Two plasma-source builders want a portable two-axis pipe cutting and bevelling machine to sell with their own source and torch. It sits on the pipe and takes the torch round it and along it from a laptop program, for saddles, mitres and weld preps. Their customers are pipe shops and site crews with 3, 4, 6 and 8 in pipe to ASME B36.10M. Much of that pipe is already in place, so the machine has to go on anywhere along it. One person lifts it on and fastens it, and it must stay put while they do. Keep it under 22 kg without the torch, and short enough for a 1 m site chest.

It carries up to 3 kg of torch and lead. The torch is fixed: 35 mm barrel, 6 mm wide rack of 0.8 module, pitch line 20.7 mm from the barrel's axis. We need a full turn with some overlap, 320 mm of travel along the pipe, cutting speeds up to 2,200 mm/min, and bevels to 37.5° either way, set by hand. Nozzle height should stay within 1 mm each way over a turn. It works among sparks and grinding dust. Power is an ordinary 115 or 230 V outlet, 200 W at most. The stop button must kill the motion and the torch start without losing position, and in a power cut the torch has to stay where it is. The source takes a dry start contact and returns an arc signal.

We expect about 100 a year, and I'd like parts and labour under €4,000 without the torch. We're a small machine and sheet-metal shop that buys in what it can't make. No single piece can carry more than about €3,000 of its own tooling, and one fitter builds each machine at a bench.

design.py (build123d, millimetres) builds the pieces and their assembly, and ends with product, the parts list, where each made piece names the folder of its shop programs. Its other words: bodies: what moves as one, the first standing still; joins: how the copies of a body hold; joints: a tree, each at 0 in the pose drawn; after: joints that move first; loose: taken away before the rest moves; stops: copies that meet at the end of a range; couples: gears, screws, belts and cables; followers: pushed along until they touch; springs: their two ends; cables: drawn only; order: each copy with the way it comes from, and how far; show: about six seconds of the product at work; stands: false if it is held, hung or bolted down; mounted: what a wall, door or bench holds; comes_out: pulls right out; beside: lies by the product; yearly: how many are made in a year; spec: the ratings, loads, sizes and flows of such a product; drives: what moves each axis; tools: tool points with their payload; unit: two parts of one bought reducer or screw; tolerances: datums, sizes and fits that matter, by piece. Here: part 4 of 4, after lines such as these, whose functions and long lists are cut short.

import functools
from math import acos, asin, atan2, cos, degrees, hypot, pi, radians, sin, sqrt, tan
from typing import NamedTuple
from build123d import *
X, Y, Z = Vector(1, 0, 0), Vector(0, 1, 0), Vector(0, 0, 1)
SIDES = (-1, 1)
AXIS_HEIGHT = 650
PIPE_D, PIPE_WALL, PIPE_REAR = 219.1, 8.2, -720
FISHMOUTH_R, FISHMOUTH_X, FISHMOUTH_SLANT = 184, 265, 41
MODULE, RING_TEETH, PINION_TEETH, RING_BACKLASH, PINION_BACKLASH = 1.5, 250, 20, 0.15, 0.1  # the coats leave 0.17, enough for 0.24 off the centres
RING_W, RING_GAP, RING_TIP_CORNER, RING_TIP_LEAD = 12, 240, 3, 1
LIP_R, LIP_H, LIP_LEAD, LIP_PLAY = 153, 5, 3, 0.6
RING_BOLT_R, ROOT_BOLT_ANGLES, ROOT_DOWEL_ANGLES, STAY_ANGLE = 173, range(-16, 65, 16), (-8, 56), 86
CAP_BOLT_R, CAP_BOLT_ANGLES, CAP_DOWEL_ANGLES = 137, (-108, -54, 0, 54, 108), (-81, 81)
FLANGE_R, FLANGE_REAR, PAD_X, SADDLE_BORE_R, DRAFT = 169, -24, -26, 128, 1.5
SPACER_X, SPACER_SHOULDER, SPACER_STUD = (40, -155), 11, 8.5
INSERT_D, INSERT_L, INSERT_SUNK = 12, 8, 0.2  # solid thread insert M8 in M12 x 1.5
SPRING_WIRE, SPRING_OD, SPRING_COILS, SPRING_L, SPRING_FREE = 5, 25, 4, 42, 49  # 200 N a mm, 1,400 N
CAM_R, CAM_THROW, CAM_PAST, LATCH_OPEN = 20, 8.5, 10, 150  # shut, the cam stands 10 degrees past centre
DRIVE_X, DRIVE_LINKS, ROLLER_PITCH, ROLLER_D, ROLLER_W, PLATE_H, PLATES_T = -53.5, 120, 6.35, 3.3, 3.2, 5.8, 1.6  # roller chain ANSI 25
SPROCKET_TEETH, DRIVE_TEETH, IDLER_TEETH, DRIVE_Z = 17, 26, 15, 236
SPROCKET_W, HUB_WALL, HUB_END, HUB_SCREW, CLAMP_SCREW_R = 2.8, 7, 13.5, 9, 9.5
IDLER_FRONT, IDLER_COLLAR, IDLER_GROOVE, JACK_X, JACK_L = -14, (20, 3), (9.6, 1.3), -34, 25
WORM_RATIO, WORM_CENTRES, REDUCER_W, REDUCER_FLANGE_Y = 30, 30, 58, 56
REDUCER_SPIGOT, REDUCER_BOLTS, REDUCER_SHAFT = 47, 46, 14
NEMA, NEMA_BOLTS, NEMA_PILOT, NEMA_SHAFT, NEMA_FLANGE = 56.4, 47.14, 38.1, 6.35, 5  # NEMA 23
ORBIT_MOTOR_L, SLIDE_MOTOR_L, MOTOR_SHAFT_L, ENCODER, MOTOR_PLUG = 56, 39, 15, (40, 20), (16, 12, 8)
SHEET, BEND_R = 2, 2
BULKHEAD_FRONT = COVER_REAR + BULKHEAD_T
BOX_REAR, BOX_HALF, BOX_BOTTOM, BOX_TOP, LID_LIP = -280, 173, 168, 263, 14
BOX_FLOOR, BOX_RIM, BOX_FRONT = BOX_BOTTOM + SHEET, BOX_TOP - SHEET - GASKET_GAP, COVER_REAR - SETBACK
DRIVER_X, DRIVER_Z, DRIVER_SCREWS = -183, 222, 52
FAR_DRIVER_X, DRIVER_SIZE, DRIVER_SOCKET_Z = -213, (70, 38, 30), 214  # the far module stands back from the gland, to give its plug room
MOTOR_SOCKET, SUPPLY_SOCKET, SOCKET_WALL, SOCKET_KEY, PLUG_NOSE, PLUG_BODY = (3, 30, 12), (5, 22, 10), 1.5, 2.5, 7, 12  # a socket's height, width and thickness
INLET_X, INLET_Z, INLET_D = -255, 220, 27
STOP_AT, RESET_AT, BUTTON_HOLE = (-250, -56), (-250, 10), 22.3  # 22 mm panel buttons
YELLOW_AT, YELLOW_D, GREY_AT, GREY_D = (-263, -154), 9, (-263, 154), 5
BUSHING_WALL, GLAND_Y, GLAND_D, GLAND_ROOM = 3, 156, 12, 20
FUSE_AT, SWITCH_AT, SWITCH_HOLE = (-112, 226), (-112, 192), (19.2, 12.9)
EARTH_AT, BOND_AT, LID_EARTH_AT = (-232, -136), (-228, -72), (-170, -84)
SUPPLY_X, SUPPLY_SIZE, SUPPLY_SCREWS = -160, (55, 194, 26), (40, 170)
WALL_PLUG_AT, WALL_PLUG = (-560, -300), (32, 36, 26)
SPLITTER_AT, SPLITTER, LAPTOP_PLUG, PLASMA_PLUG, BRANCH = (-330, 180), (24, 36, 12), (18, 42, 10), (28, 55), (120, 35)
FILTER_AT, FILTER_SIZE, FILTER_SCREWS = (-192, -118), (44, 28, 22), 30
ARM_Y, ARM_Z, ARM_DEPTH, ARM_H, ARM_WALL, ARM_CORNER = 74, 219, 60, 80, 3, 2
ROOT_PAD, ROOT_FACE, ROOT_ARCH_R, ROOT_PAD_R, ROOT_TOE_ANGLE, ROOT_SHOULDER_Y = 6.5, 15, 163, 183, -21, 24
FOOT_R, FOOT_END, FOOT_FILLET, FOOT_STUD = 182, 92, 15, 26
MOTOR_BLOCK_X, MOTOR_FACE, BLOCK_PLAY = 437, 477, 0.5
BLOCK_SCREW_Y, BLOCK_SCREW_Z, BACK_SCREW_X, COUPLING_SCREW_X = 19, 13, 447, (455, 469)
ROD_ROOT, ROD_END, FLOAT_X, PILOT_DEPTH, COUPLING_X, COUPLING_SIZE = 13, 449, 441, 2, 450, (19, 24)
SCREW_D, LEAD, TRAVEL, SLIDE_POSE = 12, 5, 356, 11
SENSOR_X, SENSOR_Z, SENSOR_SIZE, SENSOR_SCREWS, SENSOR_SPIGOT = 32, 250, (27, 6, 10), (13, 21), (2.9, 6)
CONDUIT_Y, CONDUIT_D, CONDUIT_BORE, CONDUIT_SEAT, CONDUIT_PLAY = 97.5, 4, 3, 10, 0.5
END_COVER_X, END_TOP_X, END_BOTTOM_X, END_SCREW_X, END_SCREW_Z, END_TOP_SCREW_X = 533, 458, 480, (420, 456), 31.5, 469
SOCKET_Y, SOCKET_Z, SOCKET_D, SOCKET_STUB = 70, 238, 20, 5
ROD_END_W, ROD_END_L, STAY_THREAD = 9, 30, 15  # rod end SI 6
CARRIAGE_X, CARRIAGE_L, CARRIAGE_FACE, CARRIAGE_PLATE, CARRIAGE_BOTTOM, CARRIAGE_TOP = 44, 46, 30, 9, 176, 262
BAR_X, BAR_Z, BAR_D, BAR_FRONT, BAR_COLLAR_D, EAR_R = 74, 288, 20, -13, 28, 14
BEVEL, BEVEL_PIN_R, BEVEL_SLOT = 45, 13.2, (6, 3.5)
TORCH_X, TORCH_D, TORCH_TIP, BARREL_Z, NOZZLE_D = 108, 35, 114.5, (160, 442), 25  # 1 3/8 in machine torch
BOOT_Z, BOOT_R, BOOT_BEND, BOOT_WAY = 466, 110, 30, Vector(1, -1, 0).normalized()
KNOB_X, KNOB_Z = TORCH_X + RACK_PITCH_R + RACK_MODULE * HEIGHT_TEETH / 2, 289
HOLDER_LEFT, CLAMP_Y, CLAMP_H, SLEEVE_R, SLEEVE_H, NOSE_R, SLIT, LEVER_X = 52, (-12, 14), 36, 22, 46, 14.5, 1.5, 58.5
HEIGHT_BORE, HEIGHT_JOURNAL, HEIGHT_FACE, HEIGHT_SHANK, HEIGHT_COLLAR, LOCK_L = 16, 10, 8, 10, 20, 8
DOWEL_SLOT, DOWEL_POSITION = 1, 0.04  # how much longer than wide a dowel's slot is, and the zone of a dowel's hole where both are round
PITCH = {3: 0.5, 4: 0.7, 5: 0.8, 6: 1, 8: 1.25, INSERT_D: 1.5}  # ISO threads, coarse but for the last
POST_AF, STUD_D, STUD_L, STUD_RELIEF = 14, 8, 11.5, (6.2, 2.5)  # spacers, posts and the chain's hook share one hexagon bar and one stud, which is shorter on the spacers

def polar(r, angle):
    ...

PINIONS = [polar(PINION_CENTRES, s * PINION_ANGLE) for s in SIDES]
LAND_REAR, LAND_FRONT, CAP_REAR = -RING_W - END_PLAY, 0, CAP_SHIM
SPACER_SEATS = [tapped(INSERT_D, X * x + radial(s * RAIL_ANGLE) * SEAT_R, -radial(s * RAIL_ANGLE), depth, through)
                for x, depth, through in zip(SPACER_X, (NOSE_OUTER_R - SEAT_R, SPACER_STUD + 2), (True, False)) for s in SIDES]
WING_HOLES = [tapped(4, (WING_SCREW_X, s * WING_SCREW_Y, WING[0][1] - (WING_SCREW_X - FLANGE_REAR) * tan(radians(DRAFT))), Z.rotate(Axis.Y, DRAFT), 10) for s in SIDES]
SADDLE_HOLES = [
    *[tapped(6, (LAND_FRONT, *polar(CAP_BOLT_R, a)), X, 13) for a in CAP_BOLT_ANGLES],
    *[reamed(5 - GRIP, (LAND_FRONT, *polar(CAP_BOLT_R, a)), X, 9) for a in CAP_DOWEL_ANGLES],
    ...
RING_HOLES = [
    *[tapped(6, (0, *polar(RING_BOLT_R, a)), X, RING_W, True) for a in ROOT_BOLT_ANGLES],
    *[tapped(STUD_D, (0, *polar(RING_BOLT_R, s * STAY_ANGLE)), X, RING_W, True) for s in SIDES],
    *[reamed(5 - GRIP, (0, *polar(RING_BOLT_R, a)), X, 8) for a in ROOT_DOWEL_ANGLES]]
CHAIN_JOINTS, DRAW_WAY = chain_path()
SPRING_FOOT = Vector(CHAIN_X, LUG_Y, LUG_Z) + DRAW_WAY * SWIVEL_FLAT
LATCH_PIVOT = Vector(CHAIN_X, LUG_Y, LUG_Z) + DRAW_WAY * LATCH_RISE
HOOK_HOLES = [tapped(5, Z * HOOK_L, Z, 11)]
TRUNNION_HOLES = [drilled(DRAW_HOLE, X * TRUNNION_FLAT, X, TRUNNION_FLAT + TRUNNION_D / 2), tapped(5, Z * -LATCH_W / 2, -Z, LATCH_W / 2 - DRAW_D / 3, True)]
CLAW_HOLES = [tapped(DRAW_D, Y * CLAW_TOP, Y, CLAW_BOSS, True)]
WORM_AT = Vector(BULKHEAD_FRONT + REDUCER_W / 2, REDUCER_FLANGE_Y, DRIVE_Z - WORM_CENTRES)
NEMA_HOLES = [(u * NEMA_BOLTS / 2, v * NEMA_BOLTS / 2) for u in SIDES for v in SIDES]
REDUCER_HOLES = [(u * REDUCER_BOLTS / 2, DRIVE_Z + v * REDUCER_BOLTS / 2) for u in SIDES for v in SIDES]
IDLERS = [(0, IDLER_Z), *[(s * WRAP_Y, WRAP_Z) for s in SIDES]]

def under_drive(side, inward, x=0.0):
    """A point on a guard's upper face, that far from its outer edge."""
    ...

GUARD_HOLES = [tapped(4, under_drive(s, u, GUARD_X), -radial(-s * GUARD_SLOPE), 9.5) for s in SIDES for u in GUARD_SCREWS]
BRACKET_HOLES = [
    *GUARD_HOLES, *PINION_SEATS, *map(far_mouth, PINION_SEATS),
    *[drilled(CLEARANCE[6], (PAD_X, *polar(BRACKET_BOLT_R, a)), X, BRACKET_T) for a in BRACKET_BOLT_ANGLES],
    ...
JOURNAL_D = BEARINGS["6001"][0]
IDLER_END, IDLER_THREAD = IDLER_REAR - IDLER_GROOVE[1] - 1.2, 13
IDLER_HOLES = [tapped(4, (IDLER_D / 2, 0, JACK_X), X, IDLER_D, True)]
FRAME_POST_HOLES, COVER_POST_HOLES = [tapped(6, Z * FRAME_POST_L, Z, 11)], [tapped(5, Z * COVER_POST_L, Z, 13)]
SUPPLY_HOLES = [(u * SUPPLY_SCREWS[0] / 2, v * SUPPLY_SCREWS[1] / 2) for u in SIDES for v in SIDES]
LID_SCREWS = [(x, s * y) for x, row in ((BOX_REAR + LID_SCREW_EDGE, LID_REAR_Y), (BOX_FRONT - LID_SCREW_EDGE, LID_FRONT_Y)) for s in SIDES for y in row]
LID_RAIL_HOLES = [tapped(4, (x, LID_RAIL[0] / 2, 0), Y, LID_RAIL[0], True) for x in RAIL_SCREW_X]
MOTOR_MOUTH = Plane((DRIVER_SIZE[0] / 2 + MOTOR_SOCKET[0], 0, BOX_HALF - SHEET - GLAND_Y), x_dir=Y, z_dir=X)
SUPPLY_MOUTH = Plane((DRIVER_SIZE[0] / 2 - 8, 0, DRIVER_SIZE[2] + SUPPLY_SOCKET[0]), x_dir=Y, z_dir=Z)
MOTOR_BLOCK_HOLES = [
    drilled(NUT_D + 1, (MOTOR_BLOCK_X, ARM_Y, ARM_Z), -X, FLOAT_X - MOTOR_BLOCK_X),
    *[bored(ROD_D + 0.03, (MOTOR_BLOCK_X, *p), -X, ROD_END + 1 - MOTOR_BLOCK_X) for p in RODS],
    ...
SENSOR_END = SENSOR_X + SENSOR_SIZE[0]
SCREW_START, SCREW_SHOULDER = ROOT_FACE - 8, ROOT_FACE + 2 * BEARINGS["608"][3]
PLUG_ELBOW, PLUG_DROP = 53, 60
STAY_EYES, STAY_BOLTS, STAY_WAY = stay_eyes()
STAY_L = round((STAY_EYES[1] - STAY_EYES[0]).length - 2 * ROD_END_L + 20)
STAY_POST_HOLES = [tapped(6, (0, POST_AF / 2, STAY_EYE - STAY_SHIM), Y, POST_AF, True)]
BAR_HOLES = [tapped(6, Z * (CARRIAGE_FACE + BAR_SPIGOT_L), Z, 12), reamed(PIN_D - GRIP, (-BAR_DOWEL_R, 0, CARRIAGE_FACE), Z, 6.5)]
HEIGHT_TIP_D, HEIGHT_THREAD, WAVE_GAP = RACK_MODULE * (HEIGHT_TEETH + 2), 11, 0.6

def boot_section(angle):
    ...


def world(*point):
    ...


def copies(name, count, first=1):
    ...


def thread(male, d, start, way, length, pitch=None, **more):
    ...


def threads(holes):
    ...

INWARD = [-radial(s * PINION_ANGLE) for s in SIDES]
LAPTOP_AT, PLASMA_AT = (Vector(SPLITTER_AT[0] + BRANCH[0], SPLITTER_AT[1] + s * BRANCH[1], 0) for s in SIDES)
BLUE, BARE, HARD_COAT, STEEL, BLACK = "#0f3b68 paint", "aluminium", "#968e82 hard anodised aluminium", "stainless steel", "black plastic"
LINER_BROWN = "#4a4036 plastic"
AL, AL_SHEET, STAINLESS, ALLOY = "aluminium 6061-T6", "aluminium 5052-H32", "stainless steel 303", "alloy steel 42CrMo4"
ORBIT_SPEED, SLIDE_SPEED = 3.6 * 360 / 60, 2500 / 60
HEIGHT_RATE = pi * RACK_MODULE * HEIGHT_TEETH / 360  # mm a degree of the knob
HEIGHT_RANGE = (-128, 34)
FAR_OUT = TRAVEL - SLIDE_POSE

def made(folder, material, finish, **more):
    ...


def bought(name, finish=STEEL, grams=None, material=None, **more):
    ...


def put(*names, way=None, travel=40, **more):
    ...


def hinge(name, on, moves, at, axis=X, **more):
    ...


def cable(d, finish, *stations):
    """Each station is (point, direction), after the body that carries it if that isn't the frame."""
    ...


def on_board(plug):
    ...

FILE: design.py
def cut_at(angle):
    """Where the slide stands when the torch is on the pipe's cut edge."""
    y, z = polar(PIPE_D / 2, angle)
    return round(FISHMOUTH_X + y * tan(radians(FISHMOUTH_SLANT)) + (FISHMOUTH_R - sqrt(FISHMOUTH_R ** 2 - z ** 2)) / cos(radians(FISHMOUTH_SLANT)) - TORCH_X)


REDUCER = "worm reducer 30:1, 30 mm centres, NEMA 23 input, self-locking, worm led out at its far end with a 5 mm hexagon socket"
ORBIT_STEPPER = "stepper motor NEMA 23 x 56, 1.26 N m, 4.2 A, 1.1 mH, shaft 15 long with flat, with batteryless multi-turn absolute encoder 5 V"
SLIDE_STEPPER = "stepper motor NEMA 23 x 39, 0.6 N m, 2.8 A, shaft 15 long with flat"
FLANGED_BEARING, IDLER = "sealed flanged ball bearing F6001, 12 x 28 x 8", "idler sprocket ANSI 25, 15 teeth, on a sealed ball bearing 10 x 22 x 6"
LINER_TAPE = "slideway tape of bronze-filled PTFE, {} x 1, ground to 0.02, etched for bonding"
LEAD_SCREW = "lead screw 12 x 5 with machined ends and anti-backlash nut"
MACHINE_TORCH = "plasma machine torch, 35 mm barrel with rack"
STOP_BUTTON, RESET_BUTTON = "emergency stop button 22 mm, latching, 2 NC 24 V 6 A", "push button 22 mm, changeover 24 V 6 A"
ARM_PLUG, CROSS_LEVEL = "elbow plug 7/8-16, 6 poles, 8 A, moulded on its cable", "cross level 24 x 45, two vials"
HARD_PIN = "hardened dowel pin ISO 8734 4 m6 x {}"
STUD, SHORT_STUD, LONG_STUD = ([thread(True, STUD_D, Z * -STUD_RELIEF[1], -Z, length - STUD_RELIEF[1])] for length in (STUD_L, SPACER_STUD, FOOT_STUD))
SPARES = [name for size in ("six", "four", "three") for name in copies(f"Spacer {size}", 4)]
IDLER_NAMES = ("idler", "near idler", "far idler")
FLOOR = -AXIS_HEIGHT
MOTOR_LEAD, SUPPLY_LEAD_Y = MOTOR_MOUTH.origin.X + PLUG_BODY, BOX_HALF - SHEET - SUPPLY_MOUTH.origin.Z - PLUG_BODY  # where the leads leave a module's plugs
INLET_END, TERMINAL_X = -BOX_HALF + 20, BOX_REAR + 17
SOCKET_BACK, LEADS_X = END_COVER_X - SOCKET_STUB, MOTOR_FACE + SLIDE_MOTOR_L + MOTOR_PLUG[2] / 2
SLEEVE = [("arm", (586, 62, 160), (0.3, 0, -1)), ("arm", (608, 60, 70), (0.15, 0, -1)), ((626, 60, -100), (0.05, 0, -1)), ((630, 60, -480), -Z)]
BOOT_END = boot_section(BOOT_BEND)

product = {
    "name": "For cutting and bevelling 3 to 8 in pipe",
    "yearly": 100,
    "pieces": {
        "Saddle": made("saddle", "aluminium A356", BARE, threads=threads(SADDLE_HOLES)),
        "Spacer": made("spacer", ALLOY, "zinc steel", threads=SHORT_STUD),
        "Spacer six": made("spacer_six", ALLOY, "zinc steel", threads=SHORT_STUD),
        "Spacer four": made("spacer_four", ALLOY, "zinc steel", threads=SHORT_STUD),
        "Spacer three": made("spacer_three", ALLOY, "zinc steel", threads=SHORT_STUD),
        "Thrust liner": made("thrust_liner", "PTFE", LINER_BROWN),
        "Cap liner": made("cap_liner", "PTFE", LINER_BROWN),
        "Ring gear": made("ring_gear", AL, HARD_COAT, threads=threads(RING_HOLES)),
        "Cap ring": made("cap_ring", AL, HARD_COAT),
        "Cap shim": made("cap_shim", "stainless steel 304", STEEL),
        "Chain hook": made("chain_hook", ALLOY, "zinc steel", threads=STUD + threads(HOOK_HOLES)),
        "Chain claw": made("chain_claw", ALLOY, "zinc steel", threads=threads(CLAW_HOLES)),
        "Swivel": made("swivel", STAINLESS, STEEL),
        "Thrust sleeve": made("thrust_sleeve", "phosphor bronze", "bronze"),
        "Latch lever": made("latch_lever", AL, HARD_COAT),
        "Trunnion": made("trunnion", STAINLESS, STEEL, threads=threads(TRUNNION_HOLES)),
        "Chain spring": made("chain_spring", "spring steel", "blackened steel"),
        "Gear bracket": made("gear_bracket", AL, BARE, threads=threads(BRACKET_HOLES)),
        "Pinion": made("pinion", ALLOY, "nickel"),
        "Idler stud": made("idler_stud", ALLOY, "zinc steel", threads=[thread(True, 8, Z * IDLER_FRONT, -Z, IDLER_THREAD), *threads(IDLER_HOLES)]),
        "Frame post": made("frame_post", AL, BARE, threads=STUD + threads(FRAME_POST_HOLES)),
        "Cover post": made("cover_post", AL, BARE, threads=STUD + threads(COVER_POST_HOLES)),
        "Bulkhead": made("bulkhead", AL_SHEET, BLUE),
        "Cover shell": made("cover_shell", AL_SHEET, BLUE),
        "Cover front": made("cover_front", AL_SHEET, BLUE),
        "Drive guard": made("drive_guard", "mild steel S235", "zinc steel"),
        "Handle": made("handle", "aluminium 6063-T6", "#e4e6ea paint"),
        "Arm handle": made("arm_handle", "aluminium 6063-T6", "#e4e6ea paint"),
        "Handle block": made("handle_block", AL, BARE),
        "Control box": made("control_box", AL_SHEET, BLUE),
        "Lid": made("lid", AL_SHEET, BLUE),
        "Lid rail": made("lid_rail", AL, BARE, threads=threads(LID_RAIL_HOLES)),
        "Lid gasket": made("lid_gasket", "foam", "black rubber"),
        "Interface board": made("interface_board", "FR4", "green plastic"),
        "Root bracket": made("root_bracket", AL, BARE),
        "Root block": made("root_block", AL, BARE),
        "Guide rod": made("guide_rod", "hardened shaft steel", "chrome"),
        "Arm frame": made("arm_frame", "aluminium 6063-T6", BLUE),
        "Motor block": made("motor_block", AL, BARE, threads=threads(MOTOR_BLOCK_HOLES)),
        "End cover": made("end_cover", AL_SHEET, BLUE),
        "End back": made("end_back", AL_SHEET, BLUE),
        "Stay post": made("stay_post", ALLOY, "zinc steel", threads=STUD + threads(STAY_POST_HOLES)),
        "Foot post": made("foot_post", ALLOY, "zinc steel", threads=LONG_STUD + threads(STAY_POST_HOLES)),
        "Conduit": made("conduit", "stainless steel 304", STEEL),
        "Stay": made("stay", ALLOY, "nickel", threads=[thread(True, 6, (0, 0, 0), Z, STAY_THREAD, left=True), thread(True, 6, Z * STAY_L, -Z, STAY_THREAD)]),
        "Carriage": made("carriage", AL, BARE),
        "Torch bar": made("torch_bar", STAINLESS, STEEL, threads=threads(BAR_HOLES)),
        "Torch holder": made("torch_holder", AL, "#17181a anodised aluminium"),
        "Height pinion": made("height_pinion", ALLOY, "nickel", threads=[thread(True, 8, Z * (SLEEVE_R - 0.5), Z, HEIGHT_THREAD)]),

        "Pipe": bought("steel pipe 8 in schedule 40", "#5a3a26 paint", material="mild steel S235", prop=True),
        "Chain": bought("welded link chain DIN 5685 5 x 21, working load 1.6 kN", "zinc steel", 200, "mild steel S235"),
        "Keeper washer": bought("large washer ISO 7093 M5"),
        "Thread insert": bought("solid thread insert M8, outside M12 x 1.5, 8 long", material="stainless steel 304", threads=[thread(male, d, (0, 0, 0), Z, INSERT_L) for male, d in ((True, INSERT_D), (False, STUD_D))]),
        "Track liner": bought(LINER_TAPE.format(RING_W), LINER_BROWN, material="PTFE"), "Groove liner": bought(LINER_TAPE.format(LIP_H), LINER_BROWN, material="PTFE"),
        "Pinion bearing inner": bought(FLANGED_BEARING, STEEL, 7), "Pinion bearing outer": bought(FLANGED_BEARING, STEEL, 17), "Bearing spacer": bought("ground spacer ring 12 x 16 x 7"),
        "Idler inner": bought(IDLER, STEEL, 3), "Idler outer": bought(IDLER, "blackened steel", 14),
        "Screw bearing inner": bought("BEARING 608"), "Screw bearing outer": bought("BEARING 608"),
        "Circlip": bought("circlip DIN 471 12 x 1", "blackened steel", material="spring steel", flexible=True),
        "Idler circlip": bought("circlip DIN 471 10 x 1", "blackened steel", material="spring steel", flexible=True),
        "Pinion sprocket": bought("sprocket ANSI 25, 17 teeth, bore 12", "blackened steel", 50, "steel C45", threads=[thread(False, 6, (JOURNAL_D / 2, 0, HUB_SCREW), X, HUB_WALL)]),
        "Clamp sprocket": bought("sprocket ANSI 25, 17 teeth, bore 12, clamp hub", "blackened steel", 45, "steel C45", threads=[thread(False, 4, (CLAMP_SCREW_R, -0.5, HUB_SCREW), -Y, 8)]),
        "Drive sprocket": bought("sprocket ANSI 25, 26 teeth, bore 14", "blackened steel", 85, "steel C45", threads=[thread(False, 6, (REDUCER_SHAFT / 2, 0, HUB_SCREW), X, HUB_WALL)]),
        "Drive chain": bought(f"roller chain ANSI 25, {DRIVE_LINKS} links with its connecting link, greased, working load 640 N", "blackened steel", 107, "steel C45"),
        "Cover washer": bought("finishing washer for a countersunk screw M5, 17 across"),
        "Reducer": bought(REDUCER, BARE, 800, "aluminium A380", threads=[*[thread(False, 6, (BULKHEAD_FRONT, *p), X, 11) for p in REDUCER_HOLES], *[thread(False, 4, WORM_AT + Vector(u, 0, v), -Y, 10) for u, v in NEMA_HOLES]]),
        "Worm wheel": bought(REDUCER, STEEL, 280), "Worm": bought(REDUCER, STEEL, 120),
        "Orbit stator": bought(ORBIT_STEPPER, "black paint", 560), "Orbit rotor": bought(ORBIT_STEPPER, STEEL, 200),
        "Slide stator": bought(SLIDE_STEPPER, "black paint", 330), "Slide rotor": bought(SLIDE_STEPPER, STEEL, 120),
        "Motion module": bought("microstepping motion control module 24 V 5 A, with its own logic supply, encoder and arc inputs, a relay driver and RS-422", "black paint", 130, AL, threads=[thread(False, 4, (u * DRIVER_SCREWS / 2, 0, 0), Z, 9) for u in SIDES]),
        "Motor plug": bought("keyed plug, 10 poles, 8 A, with crimp contacts", "green plastic", 6, "PA6 V0"),
        "Supply plug": bought("keyed plug, 9 poles, 8 A, with crimp contacts", "green plastic", 4, "PA6 V0"),
        "Power supply": bought("enclosed power supply 100-240 V to 24 V 200 W", BARE, 470, AL, threads=[thread(False, 3, (*p, 0), Z, 6) for p in SUPPLY_HOLES]),
        "Mains filter": bought("mains filter 250 V 4 A in a plastic case", "grey plastic", 60, "PA6 V0", threads=[thread(False, 3, (u * FILTER_SCREWS / 2, 0, 0), Z, 6) for u in SIDES]),
        "Mains switch": bought("double-pole rocker switch 250 V 6 A", BLACK, 6, "PA6 V0"),
        "Fuse holder": bought("panel fuse holder with fuse 5 x 20, 250 V T 3.15 A", BLACK, 7, "PA6 V0", threads=[thread(True, 12, (0, 0, 0), -Z, 10, 1)]),
        "Fuse holder nut": bought("panel nut M12 x 1", BLACK, 1, "PA6", threads=[thread(False, 12, (0, 0, 0), Z, 3, 1)]),
        "Mains inlet": bought("sealed mains inlet, 3 poles, 250 V 10 A", BLACK, 25, "PA6 V0", threads=[thread(True, INLET_D, (0, 0, 0), -Z, 12, 1.5), thread(True, 30, Z * 4, Z, 8, 2)]),
        "Mains inlet nut": bought("panel nut M27 x 1.5", BLACK, 3, "PA6", threads=[thread(False, INLET_D, (0, 0, 0), Z, 5, 1.5)]),
        "Mains plug": bought("sealed mains connector, 3 poles, 250 V 10 A, on its cord", BLACK, 35, "PA6 V0", threads=[thread(False, 30, Z * 4, Z, 8, 2)]),
        "Wall plug": bought("earthed mains plug 250 V 10 A, moulded on its cord", BLACK, 40, "PVC"),
        "Earth lug": bought("ring terminal M4", "brass", 1, "copper"),
        "Gland nut": bought("gland lock nut M12 x 1.5", BLACK, 1, "PA6", threads=[thread(False, GLAND_D, (0, 0, 0), Z, 4, 1.5)]), "Gland": bought("GLAND M12", BLACK),
        "Cable splitter": bought("moulded cable splitter, one to two", BLACK, 12, "PVC"), "Laptop plug": bought("USB to RS-422 converter, isolated for 2.5 kV, moulded on its cable", BLACK, 12, "PVC"),
        "Plasma plug": bought("circular plug, 14 poles, for the plasma source's machine socket", BLACK, 25, "PA6"),
        "Arm cable bushing": bought("strain relief bushing for 9 mm cable", BLACK, 2, "PA6"),
        "Data cable bushing": bought("strain relief bushing for 5 mm cable", BLACK, 1, "PA6"),
        "Key plug": bought("snap-in plug for a 12 mm hole", BLACK, 1, "PA6"),
        "Stop button": bought(STOP_BUTTON, "chrome", 55, threads=[thread(True, 22, (0, 0, 0), -Z, 14, 1)]),
        "Stop cap": bought(STOP_BUTTON, "#e0342f plastic", 12, "PC"),
        "Stop legend": bought("stop button legend plate 56 mm", "#e8cf5a plastic", 3, "PC"),
        "Reset button": bought(RESET_BUTTON, "chrome", 45, threads=[thread(True, 22, (0, 0, 0), -Z, 14, 1)]),
        "Reset cap": bought(RESET_BUTTON, BLACK, 3, "PC"), "Reset collar": bought(RESET_BUTTON, BLACK, 4, "PC"),
        "Button nut": bought("panel nut M22 x 1", BLACK, 2, "PA6", threads=[thread(False, 22, (0, 0, 0), Z, 5, 1)]),
        "Lead screw": bought(LEAD_SCREW, STEEL, 320, "stainless steel 304", threads=[thread(True, 8, Z * SCREW_START, Z, ROOT_FACE - SCREW_START, 1)]),
        "Lead nut": bought(LEAD_SCREW, "brass", 55, "phosphor bronze"),
        "Screw shim": bought("spacer ring 8 x 12 x 1"), "Stay shim": bought("shims DIN 988 8 x 14, chosen to suit"),
        "Screw lock nut": bought("bearing lock nut M8 x 1, 14 across flats, with its locking screw", "blackened steel", threads=[thread(False, 8, (0, 0, 0), Z, 6.5, 1)]),
        "Coupling": bought("beam coupling 19 x 24, bores 8 and 6.35", BARE, 14, "aluminium 7075-T6", threads=[thread(False, 4, (d / 2, 0, x - COUPLING_X), X, (COUPLING_SIZE[0] - d) / 2) for d, x in zip((8, NEMA_SHAFT), COUPLING_SCREW_X)]),
        "Bush": bought("polymer sleeve bush 16 x 18 x 15, bore E10 when pressed in (16.03 to 16.10), for h6 to h9 shafts", "#d8cf9a plastic", 1.2, "acetal (POM)"),
        "Bumper": bought("O-ring 15 x 2, stretched on its rod", "black rubber", material="rubber NBR"),
        "Home switch": bought("flat inductive proximity switch 27 x 10 x 6, 24 V, two wires, 2 mm on all metals", STEEL, 6, threads=[thread(False, 3, X * u, -Y, SENSOR_SIZE[1]) for u in SENSOR_SCREWS]),
        "Arm socket": bought("panel socket 7/8-16, 6 poles, 8 A, with potted leads", "chrome", 45, threads=[thread(True, SOCKET_D, (0, 0, 0), -Z, SOCKET_STUB, 1.5), thread(True, 22.2, Z * 10, Z, 15, 1.59)]),
        "Arm socket nut": bought("lock nut M20 x 1.5", "chrome", 5, threads=[thread(False, SOCKET_D, (0, 0, 0), Z, 3, 1.5)]),
        "Arm plug": bought(ARM_PLUG, "#f5c020 plastic", 45, "TPU"),
        "Plug nut": bought(ARM_PLUG, "chrome", 25, threads=[thread(False, 22.2, Z * 16, Z, 10, 1.59)]),
        "Cable tie": bought("cable tie 2.5 mm", BLACK, 0.3, "PA6", flexible=True),
        "Rod end": bought("rod end SI 6, female M6", "zinc steel", 22, threads=[thread(False, 6, X * ROD_END_L, -X, 14)]),
        "Left rod end": bought("rod end SIL 6, female M6 left-hand", "zinc steel", 22, threads=[thread(False, 6, X * ROD_END_L, -X, 14, left=True)]),
        "Left stay nut": bought("thin nut M6 left-hand", threads=[thread(False, 6, (0, 0, 0), Z, 3, left=True)]),
        "Level": bought(CROSS_LEVEL, BLACK, 6, "ABS"), "Vial": bought(CROSS_LEVEL, "#c4e86a plastic", 1.2, "acrylic"),
        "Clamp lever": bought("adjustable clamp lever M6 x 32", "#3a3c40 paint", 42, "zinc", threads=[thread(True, 6, (0, 0, 0), -Z, 32)]),
        "Torch lock": bought("knurled screw DIN 653 M4 x 8", "brass", material="brass C360", threads=[thread(True, 4, (0, 0, 0), -Z, LOCK_L)]),
        "Star knob": bought("four-lobed knob 58, bore 10", "#26282b plastic", 28, "bakelite"),
        "Knob pin": bought("spring pin ISO 8752 3 x 18", "blackened steel", material="spring steel"),
        "Torch barrel": bought(MACHINE_TORCH, "#cfd0d2 plastic", 650), "Torch nozzle": bought(MACHINE_TORCH, "#4b4560 paint", 90),
        "Torch rack": bought(MACHINE_TORCH, "brass", 33), "Strain relief": bought(MACHINE_TORCH, "#36353b plastic", 50),

        "Cap bolt": bought("ISO4017 M6x20"), "Root bolt": bought("ISO4017 M6x25"), "Stay bolt": bought("ISO4017 M6x20"), "Dowel": bought("ISO2338 5x14"),
        "Bevel pin": bought(HARD_PIN.format(14)), "Bar dowel": bought(HARD_PIN.format(10)), "Bar screw": bought("ISO10642 M6x16"),
        "Draw screw": bought("ISO4762 M8x140"), "Trunnion screw": bought("ISO4026 M5x8"), "Swivel screw": bought("ISO4026 M4x12"), "Keeper screw": bought("ISO7380 M5x10"), "Guard screw": bought("ISO7380 M4x10"),
        "Bracket screw": bought("ISO4762 M6x30"), "Handle screw": bought("ISO4762 M6x25"), "Socket screw": bought("ISO4762 M4x12"), "Jack screw": bought("ISO4762 M4x25"),
        "Post screw": bought("ISO7380 M6x12"), "Handle block screw": bought("ISO10642 M5x16"), "Arm handle screw": bought("ISO10642 M5x16"), "Frame screw": bought("ISO7380 M5x12"), "Cover screw": bought("ISO10642 M5x16"), "Box screw": bought("ISO7380 M5x10"),
        "Panel screw": bought("ISO7380 M4x8"), "Wing screw": bought("ISO7380 M4x8"), "End cover screw": bought("ISO7380 M4x12"), "Small screw": bought("ISO7380 M3x6"), "Lid screw": bought("ISO7380 M3x8"),
        "Rod screw": bought("ISO10642 M6x20"), "Root block screw": bought("ISO10642 M5x20"), "Nut screw": bought("ISO10642 M3x10"), "Level screw": bought("ISO10642 M3x12"),
        "Sprocket set screw": bought("ISO4026 M6x8"), "Coupling screw": bought("ISO4026 M4x5"), "Home switch screw": bought("ISO7380 M3x8"),
        "Idler nut": bought("ISO4032 M8"), "Idler washer": bought("ISO7089 M8"), "Stay nut": bought("ISO4035 M6"),
        "Height nut": bought("ISO7040 M8"), "Wave washer": bought("DIN137 M8"), "Earth nut": bought("ISO10511 M4"), "Earth stud": bought("STUD M4x12"),
        "Frame nut": bought("CLINCH M4"), "Bulkhead nut": bought("CLINCH M5"), "Box nut": bought("CLINCH M3"), "Standoff": bought("STANDOFF M3x8")},

    "bodies": {
        "frame": ["Saddle-1"],
        "arm": ["Ring gear-1", "Dowel-5", "Dowel-6", "Root bracket-1", *copies("Root bolt", len(ROOT_BOLT_ANGLES)), "Root block-1", *copies("Root block screw", 4), *copies("Guide rod", 2), *copies("Rod screw", 2),
                *copies("Bumper", 4), "Arm frame-1", "Arm handle-1", *copies("Arm handle screw", 2), *copies("Frame nut", 2), *copies("Frame screw", 6), "Motor block-1", *copies("Screw bearing outer", 3), "Slide stator-1", *copies("Socket screw", 4, 6),
                "Home switch-1", *copies("Home switch screw", 2), "Conduit-1", "End cover-1", "End back-1", *copies("Panel screw", 5, 9), *copies("End cover screw", 2), "Arm socket-1", "Arm socket nut-1",
                "Arm plug-1", "Plug nut-1", "Cable tie-1", *copies("Stay shim", 2), "Foot post-1", "Stay post-1", "Stay-1", "Left rod end-1", "Rod end-1", "Left stay nut-1", "Stay nut-1", *copies("Stay bolt", 2)],
        "carriage": ["Carriage-1", *copies("Bush", 4), "Lead nut-1", *copies("Nut screw", 2), "Level-1", *copies("Vial", 2), *copies("Level screw", 2), "Torch bar-1", "Bar dowel-1", "Bar screw-1"],
        "holder": ["Torch holder-1", "Bevel pin-1", "Clamp lever-1"],
        "torch lock": ["Torch lock-1"],
        "torch": ["Torch barrel-1", "Torch nozzle-1", "Torch rack-1", "Strain relief-1"],
        "knob": ["Height pinion-1", "Star knob-1", "Knob pin-1", "Wave washer-1", "Height nut-1"],
        "screw": ["Lead screw-1", *copies("Screw bearing inner", 3), "Screw shim-1", "Screw lock nut-1", "Coupling-1", *copies("Coupling screw", 2), "Slide rotor-1"],
        "near pinion": ["Pinion-1", *copies("Pinion bearing inner", 2), "Bearing spacer-1", "Circlip-1", "Pinion sprocket-1", "Sprocket set screw-1"],
        "far pinion": ["Pinion-2", *copies("Pinion bearing inner", 2, 3), "Bearing spacer-2", "Circlip-2", "Clamp sprocket-1", "Socket screw-1"],
        "reducer output": ["Worm wheel-1", "Drive sprocket-1", "Sprocket set screw-2"],
        "orbit rotor": ["Orbit rotor-1", "Worm-1"],
        "idler": ["Idler outer-1"], "near idler": ["Idler outer-2"], "far idler": ["Idler outer-3"],
        "latch": ["Latch lever-1"],
        "thrust sleeve": ["Thrust sleeve-1"],
        "pipe": ["Pipe-1"]},

    "joins": [
        *[[f"Dowel-{k}", "Saddle-1", "press"] for k in (1, 2, 3, 4)], *[[f"Dowel-{k}", "Ring gear-1", "press"] for k in (5, 6)],
        ["Thrust liner-1", "Saddle-1", "glue"], ["Track liner-1", "Saddle-1", "glue"], ["Cap liner-1", "Cap ring-1", "glue"], ["Groove liner-1", "Cap ring-1", "glue"],
        ["Chain-1", "Chain claw-1", "linked"],  # it is only hooked into the claw, and lifts out when slack
        *[[name, "Gear bracket-1", "press"] for name in copies("Pinion bearing outer", 4)],
        *[[f"Pinion bearing inner-{k + 1}", f"Pinion-{k // 2 + 1}", "press"] for k in range(4)],
        *[[f"Circlip-{k}", f"Pinion-{k}", "snap"] for k in (1, 2)], *[[f"Idler circlip-{k}", f"Idler stud-{k}", "snap"] for k in (1, 2, 3)], ["Clamp sprocket-1", "Pinion-2", "clamp"],
        ["Cover front-1", "Cover shell-1", "weld"],  # TIG, outside corner, dressed
        ["Earth stud-3", "Lid-1", "press"],
        *[[name, "Bulkhead-1", "press"] for name in copies("Bulkhead nut", 4)], *[[name, "Arm frame-1", "press"] for name in copies("Frame nut", 2)],
        *[[name, "Control box-1", "press"] for name in [*copies("Box nut", len(LID_SCREWS)), *copies("Standoff", 4), *copies("Earth stud", 2)]],
        *[[f"{plug} plug-{k}", f"Motion module-{k}", "press"] for plug in ("Motor", "Supply") for k in (1, 2)],
        *[[name, "Control box-1", "snap"] for name in ("Mains switch-1", "Arm cable bushing-1", "Data cable bushing-1")],
        ["Key plug-1", "Cover shell-1", "snap"],
        ["Screw bearing outer-3", "Motor block-1", "press"], *[[f"Screw bearing outer-{k}", "Root block-1", "press"] for k in (1, 2)],
        *[[f"Bumper-{k + 1}", f"Guide rod-{k % 2 + 1}", "press"] for k in range(4)], ["Cable tie-1", "Arm plug-1", "tie"],
        *[[name, "Carriage-1", "press"] for name in copies("Bush", 4)], ["Bar dowel-1", "Torch bar-1", "press"],
        ["Bevel pin-1", "Torch holder-1", "press"], ["Knob pin-1", "Height pinion-1", "press"]],

    "joints": [
        hinge("orbit", "frame", "arm", (0, 0, 0), range=[-190, 190]),
        {"name": "slide", "type": "slide", "on": "arm", "moves": "carriage", "at": world(CARRIAGE_X, ARM_Y, ARM_Z), "axis": list(X), "range": [-SLIDE_POSE, FAR_OUT]},
        hinge("bevel", "carriage", "holder", (BAR_X, 0, BAR_Z), Y, range=[-BEVEL, BEVEL], after={"slide": 150}, holds_by=["Torch holder-1", "Torch bar-1"]),
        {"name": "torch lock", "type": "screw", "on": "holder", "moves": "torch lock", "at": world(TORCH_X, SLEEVE_R, KNOB_Z), "axis": list(Y), "pitch": PITCH[4], "range": [0, 7 * 360], "comes_out": True},
        hinge("knob", "holder", "knob", (KNOB_X, 0, KNOB_Z), Y, range=[round(h / HEIGHT_RATE) for h in HEIGHT_RANGE], after={"slide": FAR_OUT, "torch lock": 180}, holds_by=["Wave washer-1", "Torch holder-1"]),
        {"name": "height", "type": "slide", "on": "holder", "moves": "torch", "at": world(TORCH_X, 0, KNOB_Z), "axis": list(Z), "range": list(HEIGHT_RANGE), "comes_out": True},
        hinge("latch", "frame", "latch", LATCH_PIVOT, X, range=[0, LATCH_OPEN]),
        # The spring is free after 7 of the cam's 14.9 mm; the rest slackens the chain, whose link must rise 3 to leave the claw.
        {"name": "thrust sleeve", "type": "slide", "on": "frame", "moves": "thrust sleeve", "at": world(SPRING_FOOT + DRAW_WAY * SPRING_L), "axis": list(DRAW_WAY), "range": [-0.5, SPRING_FREE - SPRING_L]},
        {"name": "pipe", "type": "slide", "on": "frame", "moves": "pipe", "at": world(0, 0, 0), "axis": list(X), "range": [0, 1400], "loose": True, "after": {"latch": LATCH_OPEN}},
        hinge("near pinion", "frame", "near pinion", (PAD_X, *PINIONS[0])),
        hinge("far pinion", "frame", "far pinion", (PAD_X, *PINIONS[1])),
        hinge("reducer output", "frame", "reducer output", (WORM_AT.X, 0, DRIVE_Z)),
        *[hinge(name, "frame", name, (DRIVE_X, *p)) for name, p in zip(IDLER_NAMES, IDLERS)],
        hinge("orbit rotor", "frame", "orbit rotor", WORM_AT, Y),
        hinge("screw", "arm", "screw", (SCREW_SHOULDER, ARM_Y, ARM_Z))],
    "stops": [{"joint": "slide", "at": -SLIDE_POSE, "between": ["Carriage-1", "Bumper-1"]}, {"joint": "slide", "at": FAR_OUT, "between": ["Carriage-1", "Bumper-3"]},
              *[{"joint": "bevel", "at": s * BEVEL, "between": ["Bevel pin-1", "Torch bar-1"]} for s in SIDES],
              {"joint": "latch", "at": 0, "between": ["Latch lever-1", "Swivel-1"]}],
    "followers": [{"joint": "thrust sleeve", "between": ["Thrust sleeve-1", "Latch lever-1"], "toward": 1}],
    "couples": [
        {"follows": "near pinion", "drive": "orbit", "ratio": -RING_TEETH / PINION_TEETH, "between": ["Pinion-1", "Ring gear-1"]},
        {"follows": "far pinion", "drive": "orbit", "ratio": -RING_TEETH / PINION_TEETH, "between": ["Pinion-2", "Ring gear-1"]},
        {"follows": "reducer output", "drive": "near pinion", "between": ["Drive sprocket-1", "Pinion sprocket-1"], "belt": "Drive chain-1"},
        *[{"follows": name, "drive": "far pinion", "between": [f"Idler outer-{k + 1}", "Clamp sprocket-1"], "belt": "Drive chain-1", "crossed": True} for k, name in enumerate(IDLER_NAMES)],
        {"follows": "orbit rotor", "drive": "reducer output", "ratio": WORM_RATIO, "between": ["Worm-1", "Worm wheel-1"], "unit": True},
        {"follows": "screw", "drive": "slide", "ratio": -360 / LEAD, "between": ["Lead screw-1", "Lead nut-1"], "unit": True},
        {"follows": "height", "drive": "knob", "ratio": HEIGHT_RATE, "between": ["Torch rack-1", "Height pinion-1"]}],
    "springs": [{"copy": "Chain spring-1", "from": ["frame", world(SPRING_FOOT)], "to": ["thrust sleeve", world(SPRING_FOOT + DRAW_WAY * SPRING_L)]}],

    # Orbit: 0.6 N m at 880 rpm x 245 x 0.45 gives 66 N m, and 0.9 N m at half that speed 99. With 3 kg at full reach, weight and liners (friction 0.2) ask 49 N m at most.
    # The drive chain carries 280 N at the rated torque and 440 at the peak, of the 640 that it may.
    # Slide: 0.35 N m at 500 rpm on a 5 mm lead at 0.4 gives 175 N, and 225 at stall. The worm and the screw's friction hold without power.
    "drives": [{"joint": "orbit", "by": ["Orbit stator-1", "Orbit rotor-1"], "rated": 60, "peak": 95, "speed": ORBIT_SPEED, "brake": False},
               {"joint": "slide", "by": ["Slide stator-1", "Slide rotor-1"], "rated": 150, "peak": 220, "speed": round(SLIDE_SPEED), "brake": False}],
    "tools": [{"on": "Torch nozzle-1", "at": world(TORCH_X, 0, TORCH_TIP), "payload_kg": 3}],

    # Mains, 115 or 230 V, 2 A: black cord, inlet, fuse, double-pole switch, filter, supply; earth to the stud and on to filter and supply; the lid has an earth wire and a stud of its own.
    # 24 V, 8.4 A, from the supply to the interface board, fused there at 7.5 A.
    # Motor rail, 24 V, 3.5 + 2 A: through two force-guided stop relays in series, then a soft start. Each contact of the stop button opens one coil.
    # The reset button latches them with one pulse from a capacitor, which charges only while the button is up and both relays have dropped.
    # Logic rail, 24 V, 0.5 A, not switched: both modules and the encoder, so that a stop loses no position.
    # Orbit motor, 4.2 A a phase, and its absolute encoder: far motion module, one cable through the gland. The encoder keeps the angle without power,
    # holds the arm within its 190 degrees each way, and shows a stall. Slide motor, 2.8 A a phase, and home switch: near motion module, yellow cable, arm socket;
    # the switch is at the root end, and its wire runs through the conduit. Each module has a keyed plug for its motor, and one for its supply and signals:
    # motor rail, ground, logic rail, two RS-422 pairs, arc signal, and a ninth pole by which the far module switches the torch relay.
    # Thin grey cable, screened pairs: RS-422 to the laptop's plug, which isolates it; torch start and arc signal to the plasma source's plug.
    # Torch start is a dry contact in series with both stop relays; the arc signal reaches both modules through an optocoupler, and they wait for it. No brakes or fans.
    "cables": [
        cable(6, "black rubber", ((INLET_X, -BOX_HALF - 62, INLET_Z), -Y), ((-240, -275, 180), (0.1, 0, -1)), ((-239, -275, 64), (-0.15, 0, -1)), ((-322, -275, -255), (-0.3, 0, -1)), ((WALL_PLUG_AT[0] + 16, WALL_PLUG_AT[1], FLOOR + WALL_PLUG[2] / 2), -X)),
        cable(2.2, "brown plastic", ((INLET_X, INLET_END, FUSE_AT[1]), Y), ((INLET_X, FUSE_AT[0] - 5, FUSE_AT[1]), Y)),
        cable(2.2, "brown plastic", ((BOX_REAR + 28, *FUSE_AT), X), ((-238, -109, 211), -Z), ((TERMINAL_X, SWITCH_AT[0] + 5, SWITCH_AT[1] + 3.5), -X)),
        cable(2.2, "blue plastic", ((INLET_X + 5, INLET_END, INLET_Z - 3), Y), ((-244, -128, 205), (0, 1, -0.8)), ((TERMINAL_X, SWITCH_AT[0] - 5, SWITCH_AT[1] + 3.5), -X)),
        *[cable(2.2, colour, ((TERMINAL_X, SWITCH_AT[0] + 5 * s, SWITCH_AT[1] - 3.5), X), ((FILTER_AT[0] - FILTER_SIZE[0] / 2, FILTER_AT[1] + 5 * s, 186), X)) for s, colour in zip(SIDES, ("blue plastic", "brown plastic"))],
        cable(2.2, "green plastic", ((INLET_X - 5, INLET_END, INLET_Z - 3), Y), ((-260, -138, 200), -Z), ((-260, -137, 186), -Z), ((EARTH_AT[0] - 12, EARTH_AT[1], BOX_FLOOR + 1.2), X)),

        cable(2.2, "green plastic", ((EARTH_AT[0] + 12, EARTH_AT[1], BOX_FLOOR + 2), X), ((FILTER_AT[0] - 8, FILTER_AT[1] - FILTER_SIZE[1] / 2, 177), (1, 0.6, 0))),
        cable(2.2, "green plastic", ((BOND_AT[0] - 12, BOND_AT[1], BOX_FLOOR + 1.2), -X), ((-250, -80, 190), Z), ((-214, -72, 232), (1, 0.3, 0.2)), ((-190, -100, 240), (0, -1, 0.2)),
              ((-212, -98, 250), (0, 1, 0.3)), ((LID_EARTH_AT[0] - 12, LID_EARTH_AT[1], BOX_TOP - SHEET - 1.2), X)),
        cable(4.5, "grey plastic", ((FILTER_AT[0] + FILTER_SIZE[0] / 2, FILTER_AT[1], 182), X), ((-149, -SUPPLY_SIZE[1] / 2, 182), Y)),
        *[cable(2.6, colour, ((SUPPLY_X - 10 + 4 * s, 93, BOX_FLOOR + 18), Z), ((-195 + 2 * s, 80 - 2 * s, 212), (-1, -0.5, 0)), (on_board("supply") + X * 2.5 * s, -Z)) for s, colour in zip(SIDES, ("red plastic", "black plastic"))],
        *[cable(2.8, "red plastic", (Vector(*STOP_AT, BOX_TOP - 40) + X * 2.5 * s, -Z), ((-248 + 2.5 * s, -42, 208), (0.1, 1, -0.5)), (on_board("stop") + X * 3.8 * s, -Z)) for s in SIDES],  # a pair for each contact
        *[cable(1.8, "black plastic", (Vector(*RESET_AT, BOX_TOP - 34) + X * 3.8 * k, -Z), ((-238 + 3.8 * k, -9, 213), (0.6, -1, -0.3)), (on_board("reset") + X * 3.8 * k, -Z)) for k in (-1, 0, 1)],
        cable(5, "grey plastic", (on_board("slide module"), Z), ((-205, -46, DRIVER_Z), -Y), ((DRIVER_X - SUPPLY_MOUTH.origin.X, -SUPPLY_LEAD_Y, DRIVER_Z), -Y)),
        cable(5, "grey plastic", (on_board("orbit module"), Z), ((-192, 80, DRIVER_Z + 4), (0.2, 1, 0)), ((FAR_DRIVER_X + SUPPLY_MOUTH.origin.X, SUPPLY_LEAD_Y, DRIVER_Z), Y)),
        cable(6, "black plastic", ((FAR_DRIVER_X + MOTOR_LEAD, GLAND_Y, DRIVER_SOCKET_Z), X), ((BOX_FRONT + 22, GLAND_Y, DRIVER_SOCKET_Z), X), ((WORM_AT.X + 8, WORM_AT.Y + ORBIT_MOTOR_L + ENCODER[1], DRIVER_SOCKET_Z), -Y)),
        cable(GREY_D, "#8d8f96 plastic", (on_board("remote"), Z), ((-256, 111, 210), Y), ((*GREY_AT, BOX_FLOOR + 5), -Z), ((*GREY_AT, BOX_BOTTOM - 8), -Z), ((-400, 150, -20), (-0.7, 0, -1)),
              ((-475, 140, -215), -Z), ((-431, 140, -400), (0.3, 0, -1)), ((*SPLITTER_AT, FLOOR + SPLITTER[2] / 2), X)),
        *[cable(4, "#8d8f96 plastic", ((SPLITTER_AT[0] + SPLITTER[1], SPLITTER_AT[1] + 5 * s, FLOOR + SPLITTER[2] / 2), X), (at + Z * (FLOOR + high / 2), X))
          for s, at, high in zip(SIDES, (LAPTOP_AT, PLASMA_AT), (LAPTOP_PLUG[2], PLASMA_PLUG[0]))],
        *[cable(2.5, "black plastic", ((DRIVER_X - MOTOR_LEAD, 3 * k - GLAND_Y, DRIVER_SOCKET_Z - 3), (-1, 0, -0.6)), ((YELLOW_AT[0], YELLOW_AT[1] + 3 * k, BOX_FLOOR + 3), -Z))
          for k in (-1, 0, 1)],  # the yellow jacket ends in its bushing, and three twisted pairs go on to the plug
        cable(YELLOW_D, "#f2c928 plastic", ((*YELLOW_AT, BOX_FLOOR + 3), -Z), ((*YELLOW_AT, BOX_BOTTOM - 8), -Z), ((-288, -156, 60), (-0.15, 0, -1)),
              ((-322, -156, -215), (-0.03, 0, -1)), ((-100, -130, FLOOR + 12), X), ((480, 60, FLOOR + 12), X), *[(*s[:-2], Vector(s[-2]) + Y * 11, -Vector(s[-1])) for s in SLEEVE[:0:-1]],
              ("arm", (END_COVER_X + PLUG_ELBOW + 5, SOCKET_Y, 150), (-0.25, 0, 1)), ("arm", (END_COVER_X + PLUG_ELBOW, SOCKET_Y, SOCKET_Z - PLUG_DROP), Z)),
        *[cable(2.5, "black plastic", ("arm", (SOCKET_BACK, SOCKET_Y + 2 + 2 * s, SOCKET_Z - 4), -X), ("arm", (LEADS_X, SOCKET_Y + 2 + 2 * s, SOCKET_Z - 12), -Z),
                ("arm", (LEADS_X, ARM_Y + 2 * s, ARM_Z - NEMA / 2 + MOTOR_PLUG[1]), -Z)) for s in SIDES],  # a twisted pair for each phase
        cable(2.5, "black plastic", ("arm", (SENSOR_END + SENSOR_SPIGOT[1], CONDUIT_Y, SENSOR_Z), X), ("arm", (MOTOR_FACE + 4, CONDUIT_Y, SENSOR_Z), X), ("arm", (510, 80, 251), (1, -0.8, 0)), ("arm", (SOCKET_BACK, SOCKET_Y + 1, SOCKET_Z + 7), (1, -0.3, -0.5))),
        cable(16, "#74777d rubber", ("torch", BOOT_END.origin + X * TORCH_X, BOOT_END.z_dir), ("torch", (168, -56, 541), (1, -0.85, -0.1)), ("torch", (232, -100, 482), (0.6, -0.1, -1)),
              ("carriage", (376, -55, 327), (1, 0.45, -0.7)), ("carriage", (511, 5, 238), (1, 0.5, -0.75)), ("arm", (580, 54, 156), (0.35, 0.15, -1)),
              *[(*s[:-2], Vector(s[-2]) - Y * 6, s[-1]) for s in SLEEVE[1:]], ((760, 120, FLOOR + 8), (1, 0.5, 0))),
        cable(42, "#b3242c leather", *SLEEVE)],

    # Studs, set screws and screws in tapped holes take a medium threadlocker, all but the spacers, the draw screw, the jack screws and the two that are turned by hand.
    "order": [
        put("Saddle-1"),
        *[put(f"Thread insert-{k + 1}", way=h.out) for k, h in enumerate(SPACER_SEATS)], put(*copies("Wing screw", 2), way=WING_HOLES[0].out),
        put("Dowel-1", "Dowel-2", way=X), put("Dowel-3", "Dowel-4", way=-X), put("Thrust liner-1", way=X, travel=70), put("Track liner-1", in_place="wound"),
        {"group": "ring", "steps": [put("Ring gear-1"), put("Dowel-5", "Dowel-6", way=X)]}, put("@ring", way=X, travel=70), put("Cap shim-1", way=X, travel=60),
        {"group": "cap", "steps": [put("Cap ring-1"), put("Cap liner-1", way=-X), put("Groove liner-1", in_place="wound")]}, put("@cap", way=X, travel=60), put(*copies("Cap bolt", 5), way=X, travel=70),
        *[put(f"Spacer-{k + 1}", way=h.out) for k, h in enumerate(SPACER_SEATS)],
        {"group": "gear bracket", "steps": [
            put("Gear bracket-1"),
            # The front bearing is pressed on its pinion by the inner ring, and into the bracket by the flange; the rear one goes on by both rings at once.
            *[step for k in (1, 2) for step in (
                {"group": f"pinion {k}", "steps": [put(f"Pinion-{k}"), put(f"Pinion bearing inner-{2 * k - 1}", f"Pinion bearing outer-{2 * k - 1}", way=-X, travel=50), put(f"Bearing spacer-{k}", way=-X, travel=50)]},
                put(f"@pinion {k}", way=X, travel=80), put(f"Pinion bearing inner-{2 * k}", f"Pinion bearing outer-{2 * k}", way=-X), put(f"Circlip-{k}", way=-X))],
            put("Pinion sprocket-1", "Clamp sprocket-1", way=-X), put("Sprocket set screw-1", way=-INWARD[0]), put("Socket screw-1", way=-X.cross(-INWARD[1])),
            *[step for k in (1, 2, 3) for step in (
                {"group": f"idler {k}", "steps": [put(f"Idler stud-{k}"), put(f"Idler inner-{k}", f"Idler outer-{k}", way=-X), put(f"Idler circlip-{k}", way=-X)]}, put(f"@idler {k}", way=-X))],
            put(*copies("Jack screw", 3), way=Z), put(*copies("Idler washer", 3), way=X), put(*copies("Idler nut", 3), way=X)]},
        put("@gear bracket", way=-X, travel=190), put(*copies("Bracket screw", 4), way=-X), put(*copies("Frame post", 4), way=-X), put(*copies("Cover post", 2), way=X),
        {"group": "bulkhead", "steps": [
            put("Reducer-1", "Worm wheel-1", "Worm-1"), put("Orbit stator-1", "Orbit rotor-1", way=Y), put(*copies("Socket screw", 4, 2), way=Y, travel=70),
            put("Drive sprocket-1", way=X), put("Sprocket set screw-2", way=Z),
            {"group": "plate", "steps": [put("Bulkhead-1"), put(*copies("Bulkhead nut", 4), way=X)]},
            put("@plate", way=-X), put(*copies("Post screw", 4, 5), way=-X)]},
        put("@bulkhead", way=-X, travel=140), put(*copies("Post screw", 4), way=-X),
        put("Drive chain-1", in_place="wound"),  # laid round the sprockets and closed by its connecting link; after each tensioning, the clamp hub sets the far pinion into mesh
        *[step for k, s in enumerate(SIDES) for step in (put(f"Drive guard-{k + 1}", way=under_drive(s, 0) - under_drive(s, 1), travel=110),
                                                         put(*copies("Guard screw", 2, 2 * k + 1), way=GUARD_HOLES[2 * k].out))],
        {"group": "control box", "steps": [
            put("Control box-1"), *[put(f"Box nut-{k + 1}", path=[[0, 0, -10], [20 if x < DRIVER_X else -20, 0, 0], [0, 0, 30]]) for k, (x, _) in enumerate(LID_SCREWS)],
            put(*copies("Standoff", 4), *copies("Earth stud", 2), way=-Z),
            put("Earth lug-1", "Earth lug-3", way=Z), put("Earth lug-2", way=Z), put(*copies("Earth nut", 2), way=Z), put("Arm cable bushing-1", "Data cable bushing-1", way=-Z),
            put("Gland-1", way=X), put("Gland nut-1", way=-X, travel=20),
            put("Power supply-1", path=[[0, 0, 15], [-12, 0, 0], [0, 0, 85]]), put("Mains filter-1", way=Z, travel=100), put(*copies("Small screw", 6, 5), way=-Z),
            put("Motion module-1", "Motion module-2", way=Z, travel=70), put("Panel screw-5", "Panel screw-6", way=-Y), put("Panel screw-7", "Panel screw-8", way=Y),
            put("Mains inlet-1", way=-Y), put("Mains inlet nut-1", path=[[0, 60, 0], [30, 0, 0], [0, 0, 70]]), put("Mains switch-1", "Fuse holder-1", way=-X), put("Fuse holder nut-1", way=X, travel=30),
            put(*copies("Lid rail", 2), way=Z), put("Panel screw-1", "Panel screw-2", way=-Y), put("Panel screw-3", "Panel screw-4", way=Y)]},
        put("@control box", way=-X, travel=60), put(*copies("Box screw", 4), way=-X), put("Interface board-1", path=[[0, 0, 30], [10, 0, 0], [0, 0, 70]]), put(*copies("Small screw", 4), way=Z),
        *[put(f"{plug} plug-{k + 1}", path=[list(way * (PLUG_NOSE + 1)), [0, 0, 70]]) for k, s in enumerate(SIDES) for plug, way in (("Motor", X * s), ("Supply", Y * -s))],
        {"group": "cover", "steps": [put("Cover shell-1"), put("Cover front-1", way=X), put("Key plug-1", way=-Y), put("Handle block-1", way=-Z, travel=150), put("Handle-1", way=Z), put(*copies("Handle screw", 2), way=-Z)]},
        put("@cover", way=Z, travel=160), put(*copies("Cover washer", 2), way=X), put(*copies("Cover screw", 2), way=X), put(*copies("Handle block screw", 2), way=-X),
        {"group": "lid", "steps": [
            put("Lid-1"), put("Earth stud-3", way=Z), put("Earth lug-4", way=-Z), put("Earth nut-3", way=-Z), put("Stop legend-1", way=Z),
            put("Stop button-1", "Stop cap-1", way=Z, travel=50), put("Reset button-1", "Reset cap-1", "Reset collar-1", way=Z), put("Button nut-1", "Button nut-2", way=-Z, travel=45)]},
        put("Lid gasket-1", way=Z), put("@lid", way=Z, travel=50), put(*copies("Lid screw", len(LID_SCREWS)), way=Z),
        {"group": "arm", "steps": [
            put("Motor block-1"), put("Screw bearing inner-3", "Screw bearing outer-3", way=X, travel=50), put("Conduit-1", way=-X),
            {"group": "frame", "steps": [put("Arm frame-1"), put(*copies("Frame nut", 2), way=Y, travel=10), put("Home switch-1", way=-Y, travel=70), put(*copies("Home switch screw", 2), way=Y),
                                         put("Arm handle-1", way=Z), put(*copies("Arm handle screw", 2), path=[[0, 0, -25], [0, -80, 0]])]},
            put("@frame", way=-X, travel=460), put("Frame screw-5", "Frame screw-6", way=Y),
            {"group": "carriage", "steps": [put("Carriage-1"), put("Bush-1", "Bush-2", way=-X), put("Bush-3", "Bush-4", way=X),
                                            {"group": "bar", "steps": [put("Torch bar-1"), put("Bar dowel-1", way=Y)]}, put("@bar", way=-Y), put("Bar screw-1", way=Y),
                                            put("Level-1", "Vial-1", "Vial-2", way=-Y), put(*copies("Level screw", 2), way=-Y),
                                            put("Lead screw-1", "Lead nut-1", way=X, travel=100), put(*copies("Nut screw", 2), way=X)]},
            put("@carriage", way=-X, travel=460), put("Coupling-1", way=X), put("Slide stator-1", "Slide rotor-1", way=X), put(*copies("Socket screw", 4, 6), way=X, travel=55),
            put(*copies("Coupling screw", 2), way=Y),
            put(*copies("Guide rod", 2), way=-X, travel=450), put(*copies("Bumper", 4), in_place="threaded"),  # each is slipped on as its rod passes
            {"group": "root block", "steps": [put("Root block-1"), *[put(f"Screw bearing inner-{k}", f"Screw bearing outer-{k}", way=-X) for k in (2, 1)]]},
            put("@root block", way=-X), put("Screw shim-1", way=-X), put("Screw lock nut-1", way=-X), put("Frame screw-1", "Frame screw-2", way=-Z), put("Frame screw-3", "Frame screw-4", way=Z),
            put("Root bracket-1", way=-X), put(*copies("Root block screw", 4), *copies("Rod screw", 2), way=-X), put("Stay shim-2", way=-Z), put("Stay post-1", way=-Z),
            {"group": "end cover", "steps": [put("End cover-1"), put("Arm socket-1", way=X), put("Arm socket nut-1", way=-X)]},
            put("@end cover", way=-Y, travel=70), put("Panel screw-9", "Panel screw-10", *copies("End cover screw", 2), way=-Y), put("Panel screw-13", way=Z),
            put("End back-1", way=Y), put("Panel screw-11", "Panel screw-12", way=Y),
            {"group": "stay", "steps": [put("Stay-1"), *[put(name, way=STAY_WAY * s) for name, s in (("Left stay nut-1", -1), ("Left rod end-1", -1), ("Stay nut-1", 1), ("Rod end-1", 1))]]},
            put("@stay", way=STAY_BOLTS[1], travel=60), put("Stay bolt-2", way=STAY_BOLTS[1])]},
        put("@arm", way=X), put(*copies("Root bolt", len(ROOT_BOLT_ANGLES)), way=X, travel=90),
        put("Stay shim-1", way=X), put("Foot post-1", way=X), put("Stay bolt-1", way=STAY_BOLTS[0]),  # the stay swings aside while the post is screwed in
        {"group": "holder", "steps": [
            put("Torch holder-1"), put("Bevel pin-1", way=Y), put("Clamp lever-1", way=Z), put("Torch barrel-1", "Torch nozzle-1", "Torch rack-1", "Strain relief-1", way=Z, travel=210),
            {"group": "knob", "steps": [put("Height pinion-1"), put("Star knob-1", way=-Y), put("Knob pin-1", way=X)]},
            put("@knob", way=-Y, travel=60), put("Wave washer-1", way=Y), put("Height nut-1", way=Y), put("Torch lock-1", way=Y)]},
        put("@holder", way=-Y, travel=50), put("Arm plug-1", "Plug nut-1", way=X), put("Cable tie-1", in_place="tied"), put("Mains plug-1", way=-Y), put("Wall plug-1", "Cable splitter-1", "Laptop plug-1", "Plasma plug-1", way=Z),
        put("Chain hook-1", way=-X), put("Pipe-1", way=-Z, travel=260),  # the latch stays on the machine, and swings aside for the pipe
        {"group": "latch", "steps": [
            put("Swivel-1"), put("Chain spring-1", way=DRAW_WAY), put("Thrust sleeve-1", way=DRAW_WAY),
            {"group": "lever", "steps": [put("Latch lever-1"), put("Trunnion-1", way=X)]}, put("@lever", way=-X),
            put("Draw screw-1", way=DRAW_WAY, travel=140), put("Chain claw-1", way=-DRAW_WAY), put("Trunnion screw-1", way=-X)]},
        put("@latch", way=-X, travel=300), put("Swivel screw-1", way=Y), put("Chain-1", in_place="wound"), put("Keeper washer-1", way=-X), put("Keeper screw-1", way=-X),
        put(*SPARES, way=Z)],

    "show": [{"move": {"orbit": -180, "slide": cut_at(-180)}, "seconds": 1.2},
             *[{"move": {"orbit": -a, "slide": cut_at(a)}, "seconds": 0.35, "steady": True} for a in range(150, -181, -30)],
             {"move": {"orbit": 0, "slide": 150, "bevel": 30}, "seconds": 1.2}, {"move": {"bevel": 0, "slide": 0}, "seconds": 0.8}],
    # The cap ring's two round dowels keep its groove true to the saddle's land.
    "tolerances": {name: {"features": [{"at": [x, *polar(CAP_BOLT_R, a)], "size": "H7", "position": DOWEL_POSITION} for a in CAP_DOWEL_ANGLES]}
                   for name, x in (("Saddle", LAND_FRONT - 3), ("Cap ring", CAP_REAR + 3))},
    "spec": {"grams": 19620 + 820, "volts": 230, "watts": 200,  # the machine's 19.6 kg and the torch
             "loads": [{"on": "Torch barrel-1", "newtons": 30, "way": [0, 0, -1]}, {"joint": "orbit", "newton_metres": 60}, {"joint": "slide", "newtons": 150}]},
    "beside": SPARES, "stands": False, "mounted": copies("Spacer", 4)}  # the spacers only sit on the pipe, under the chain's pull
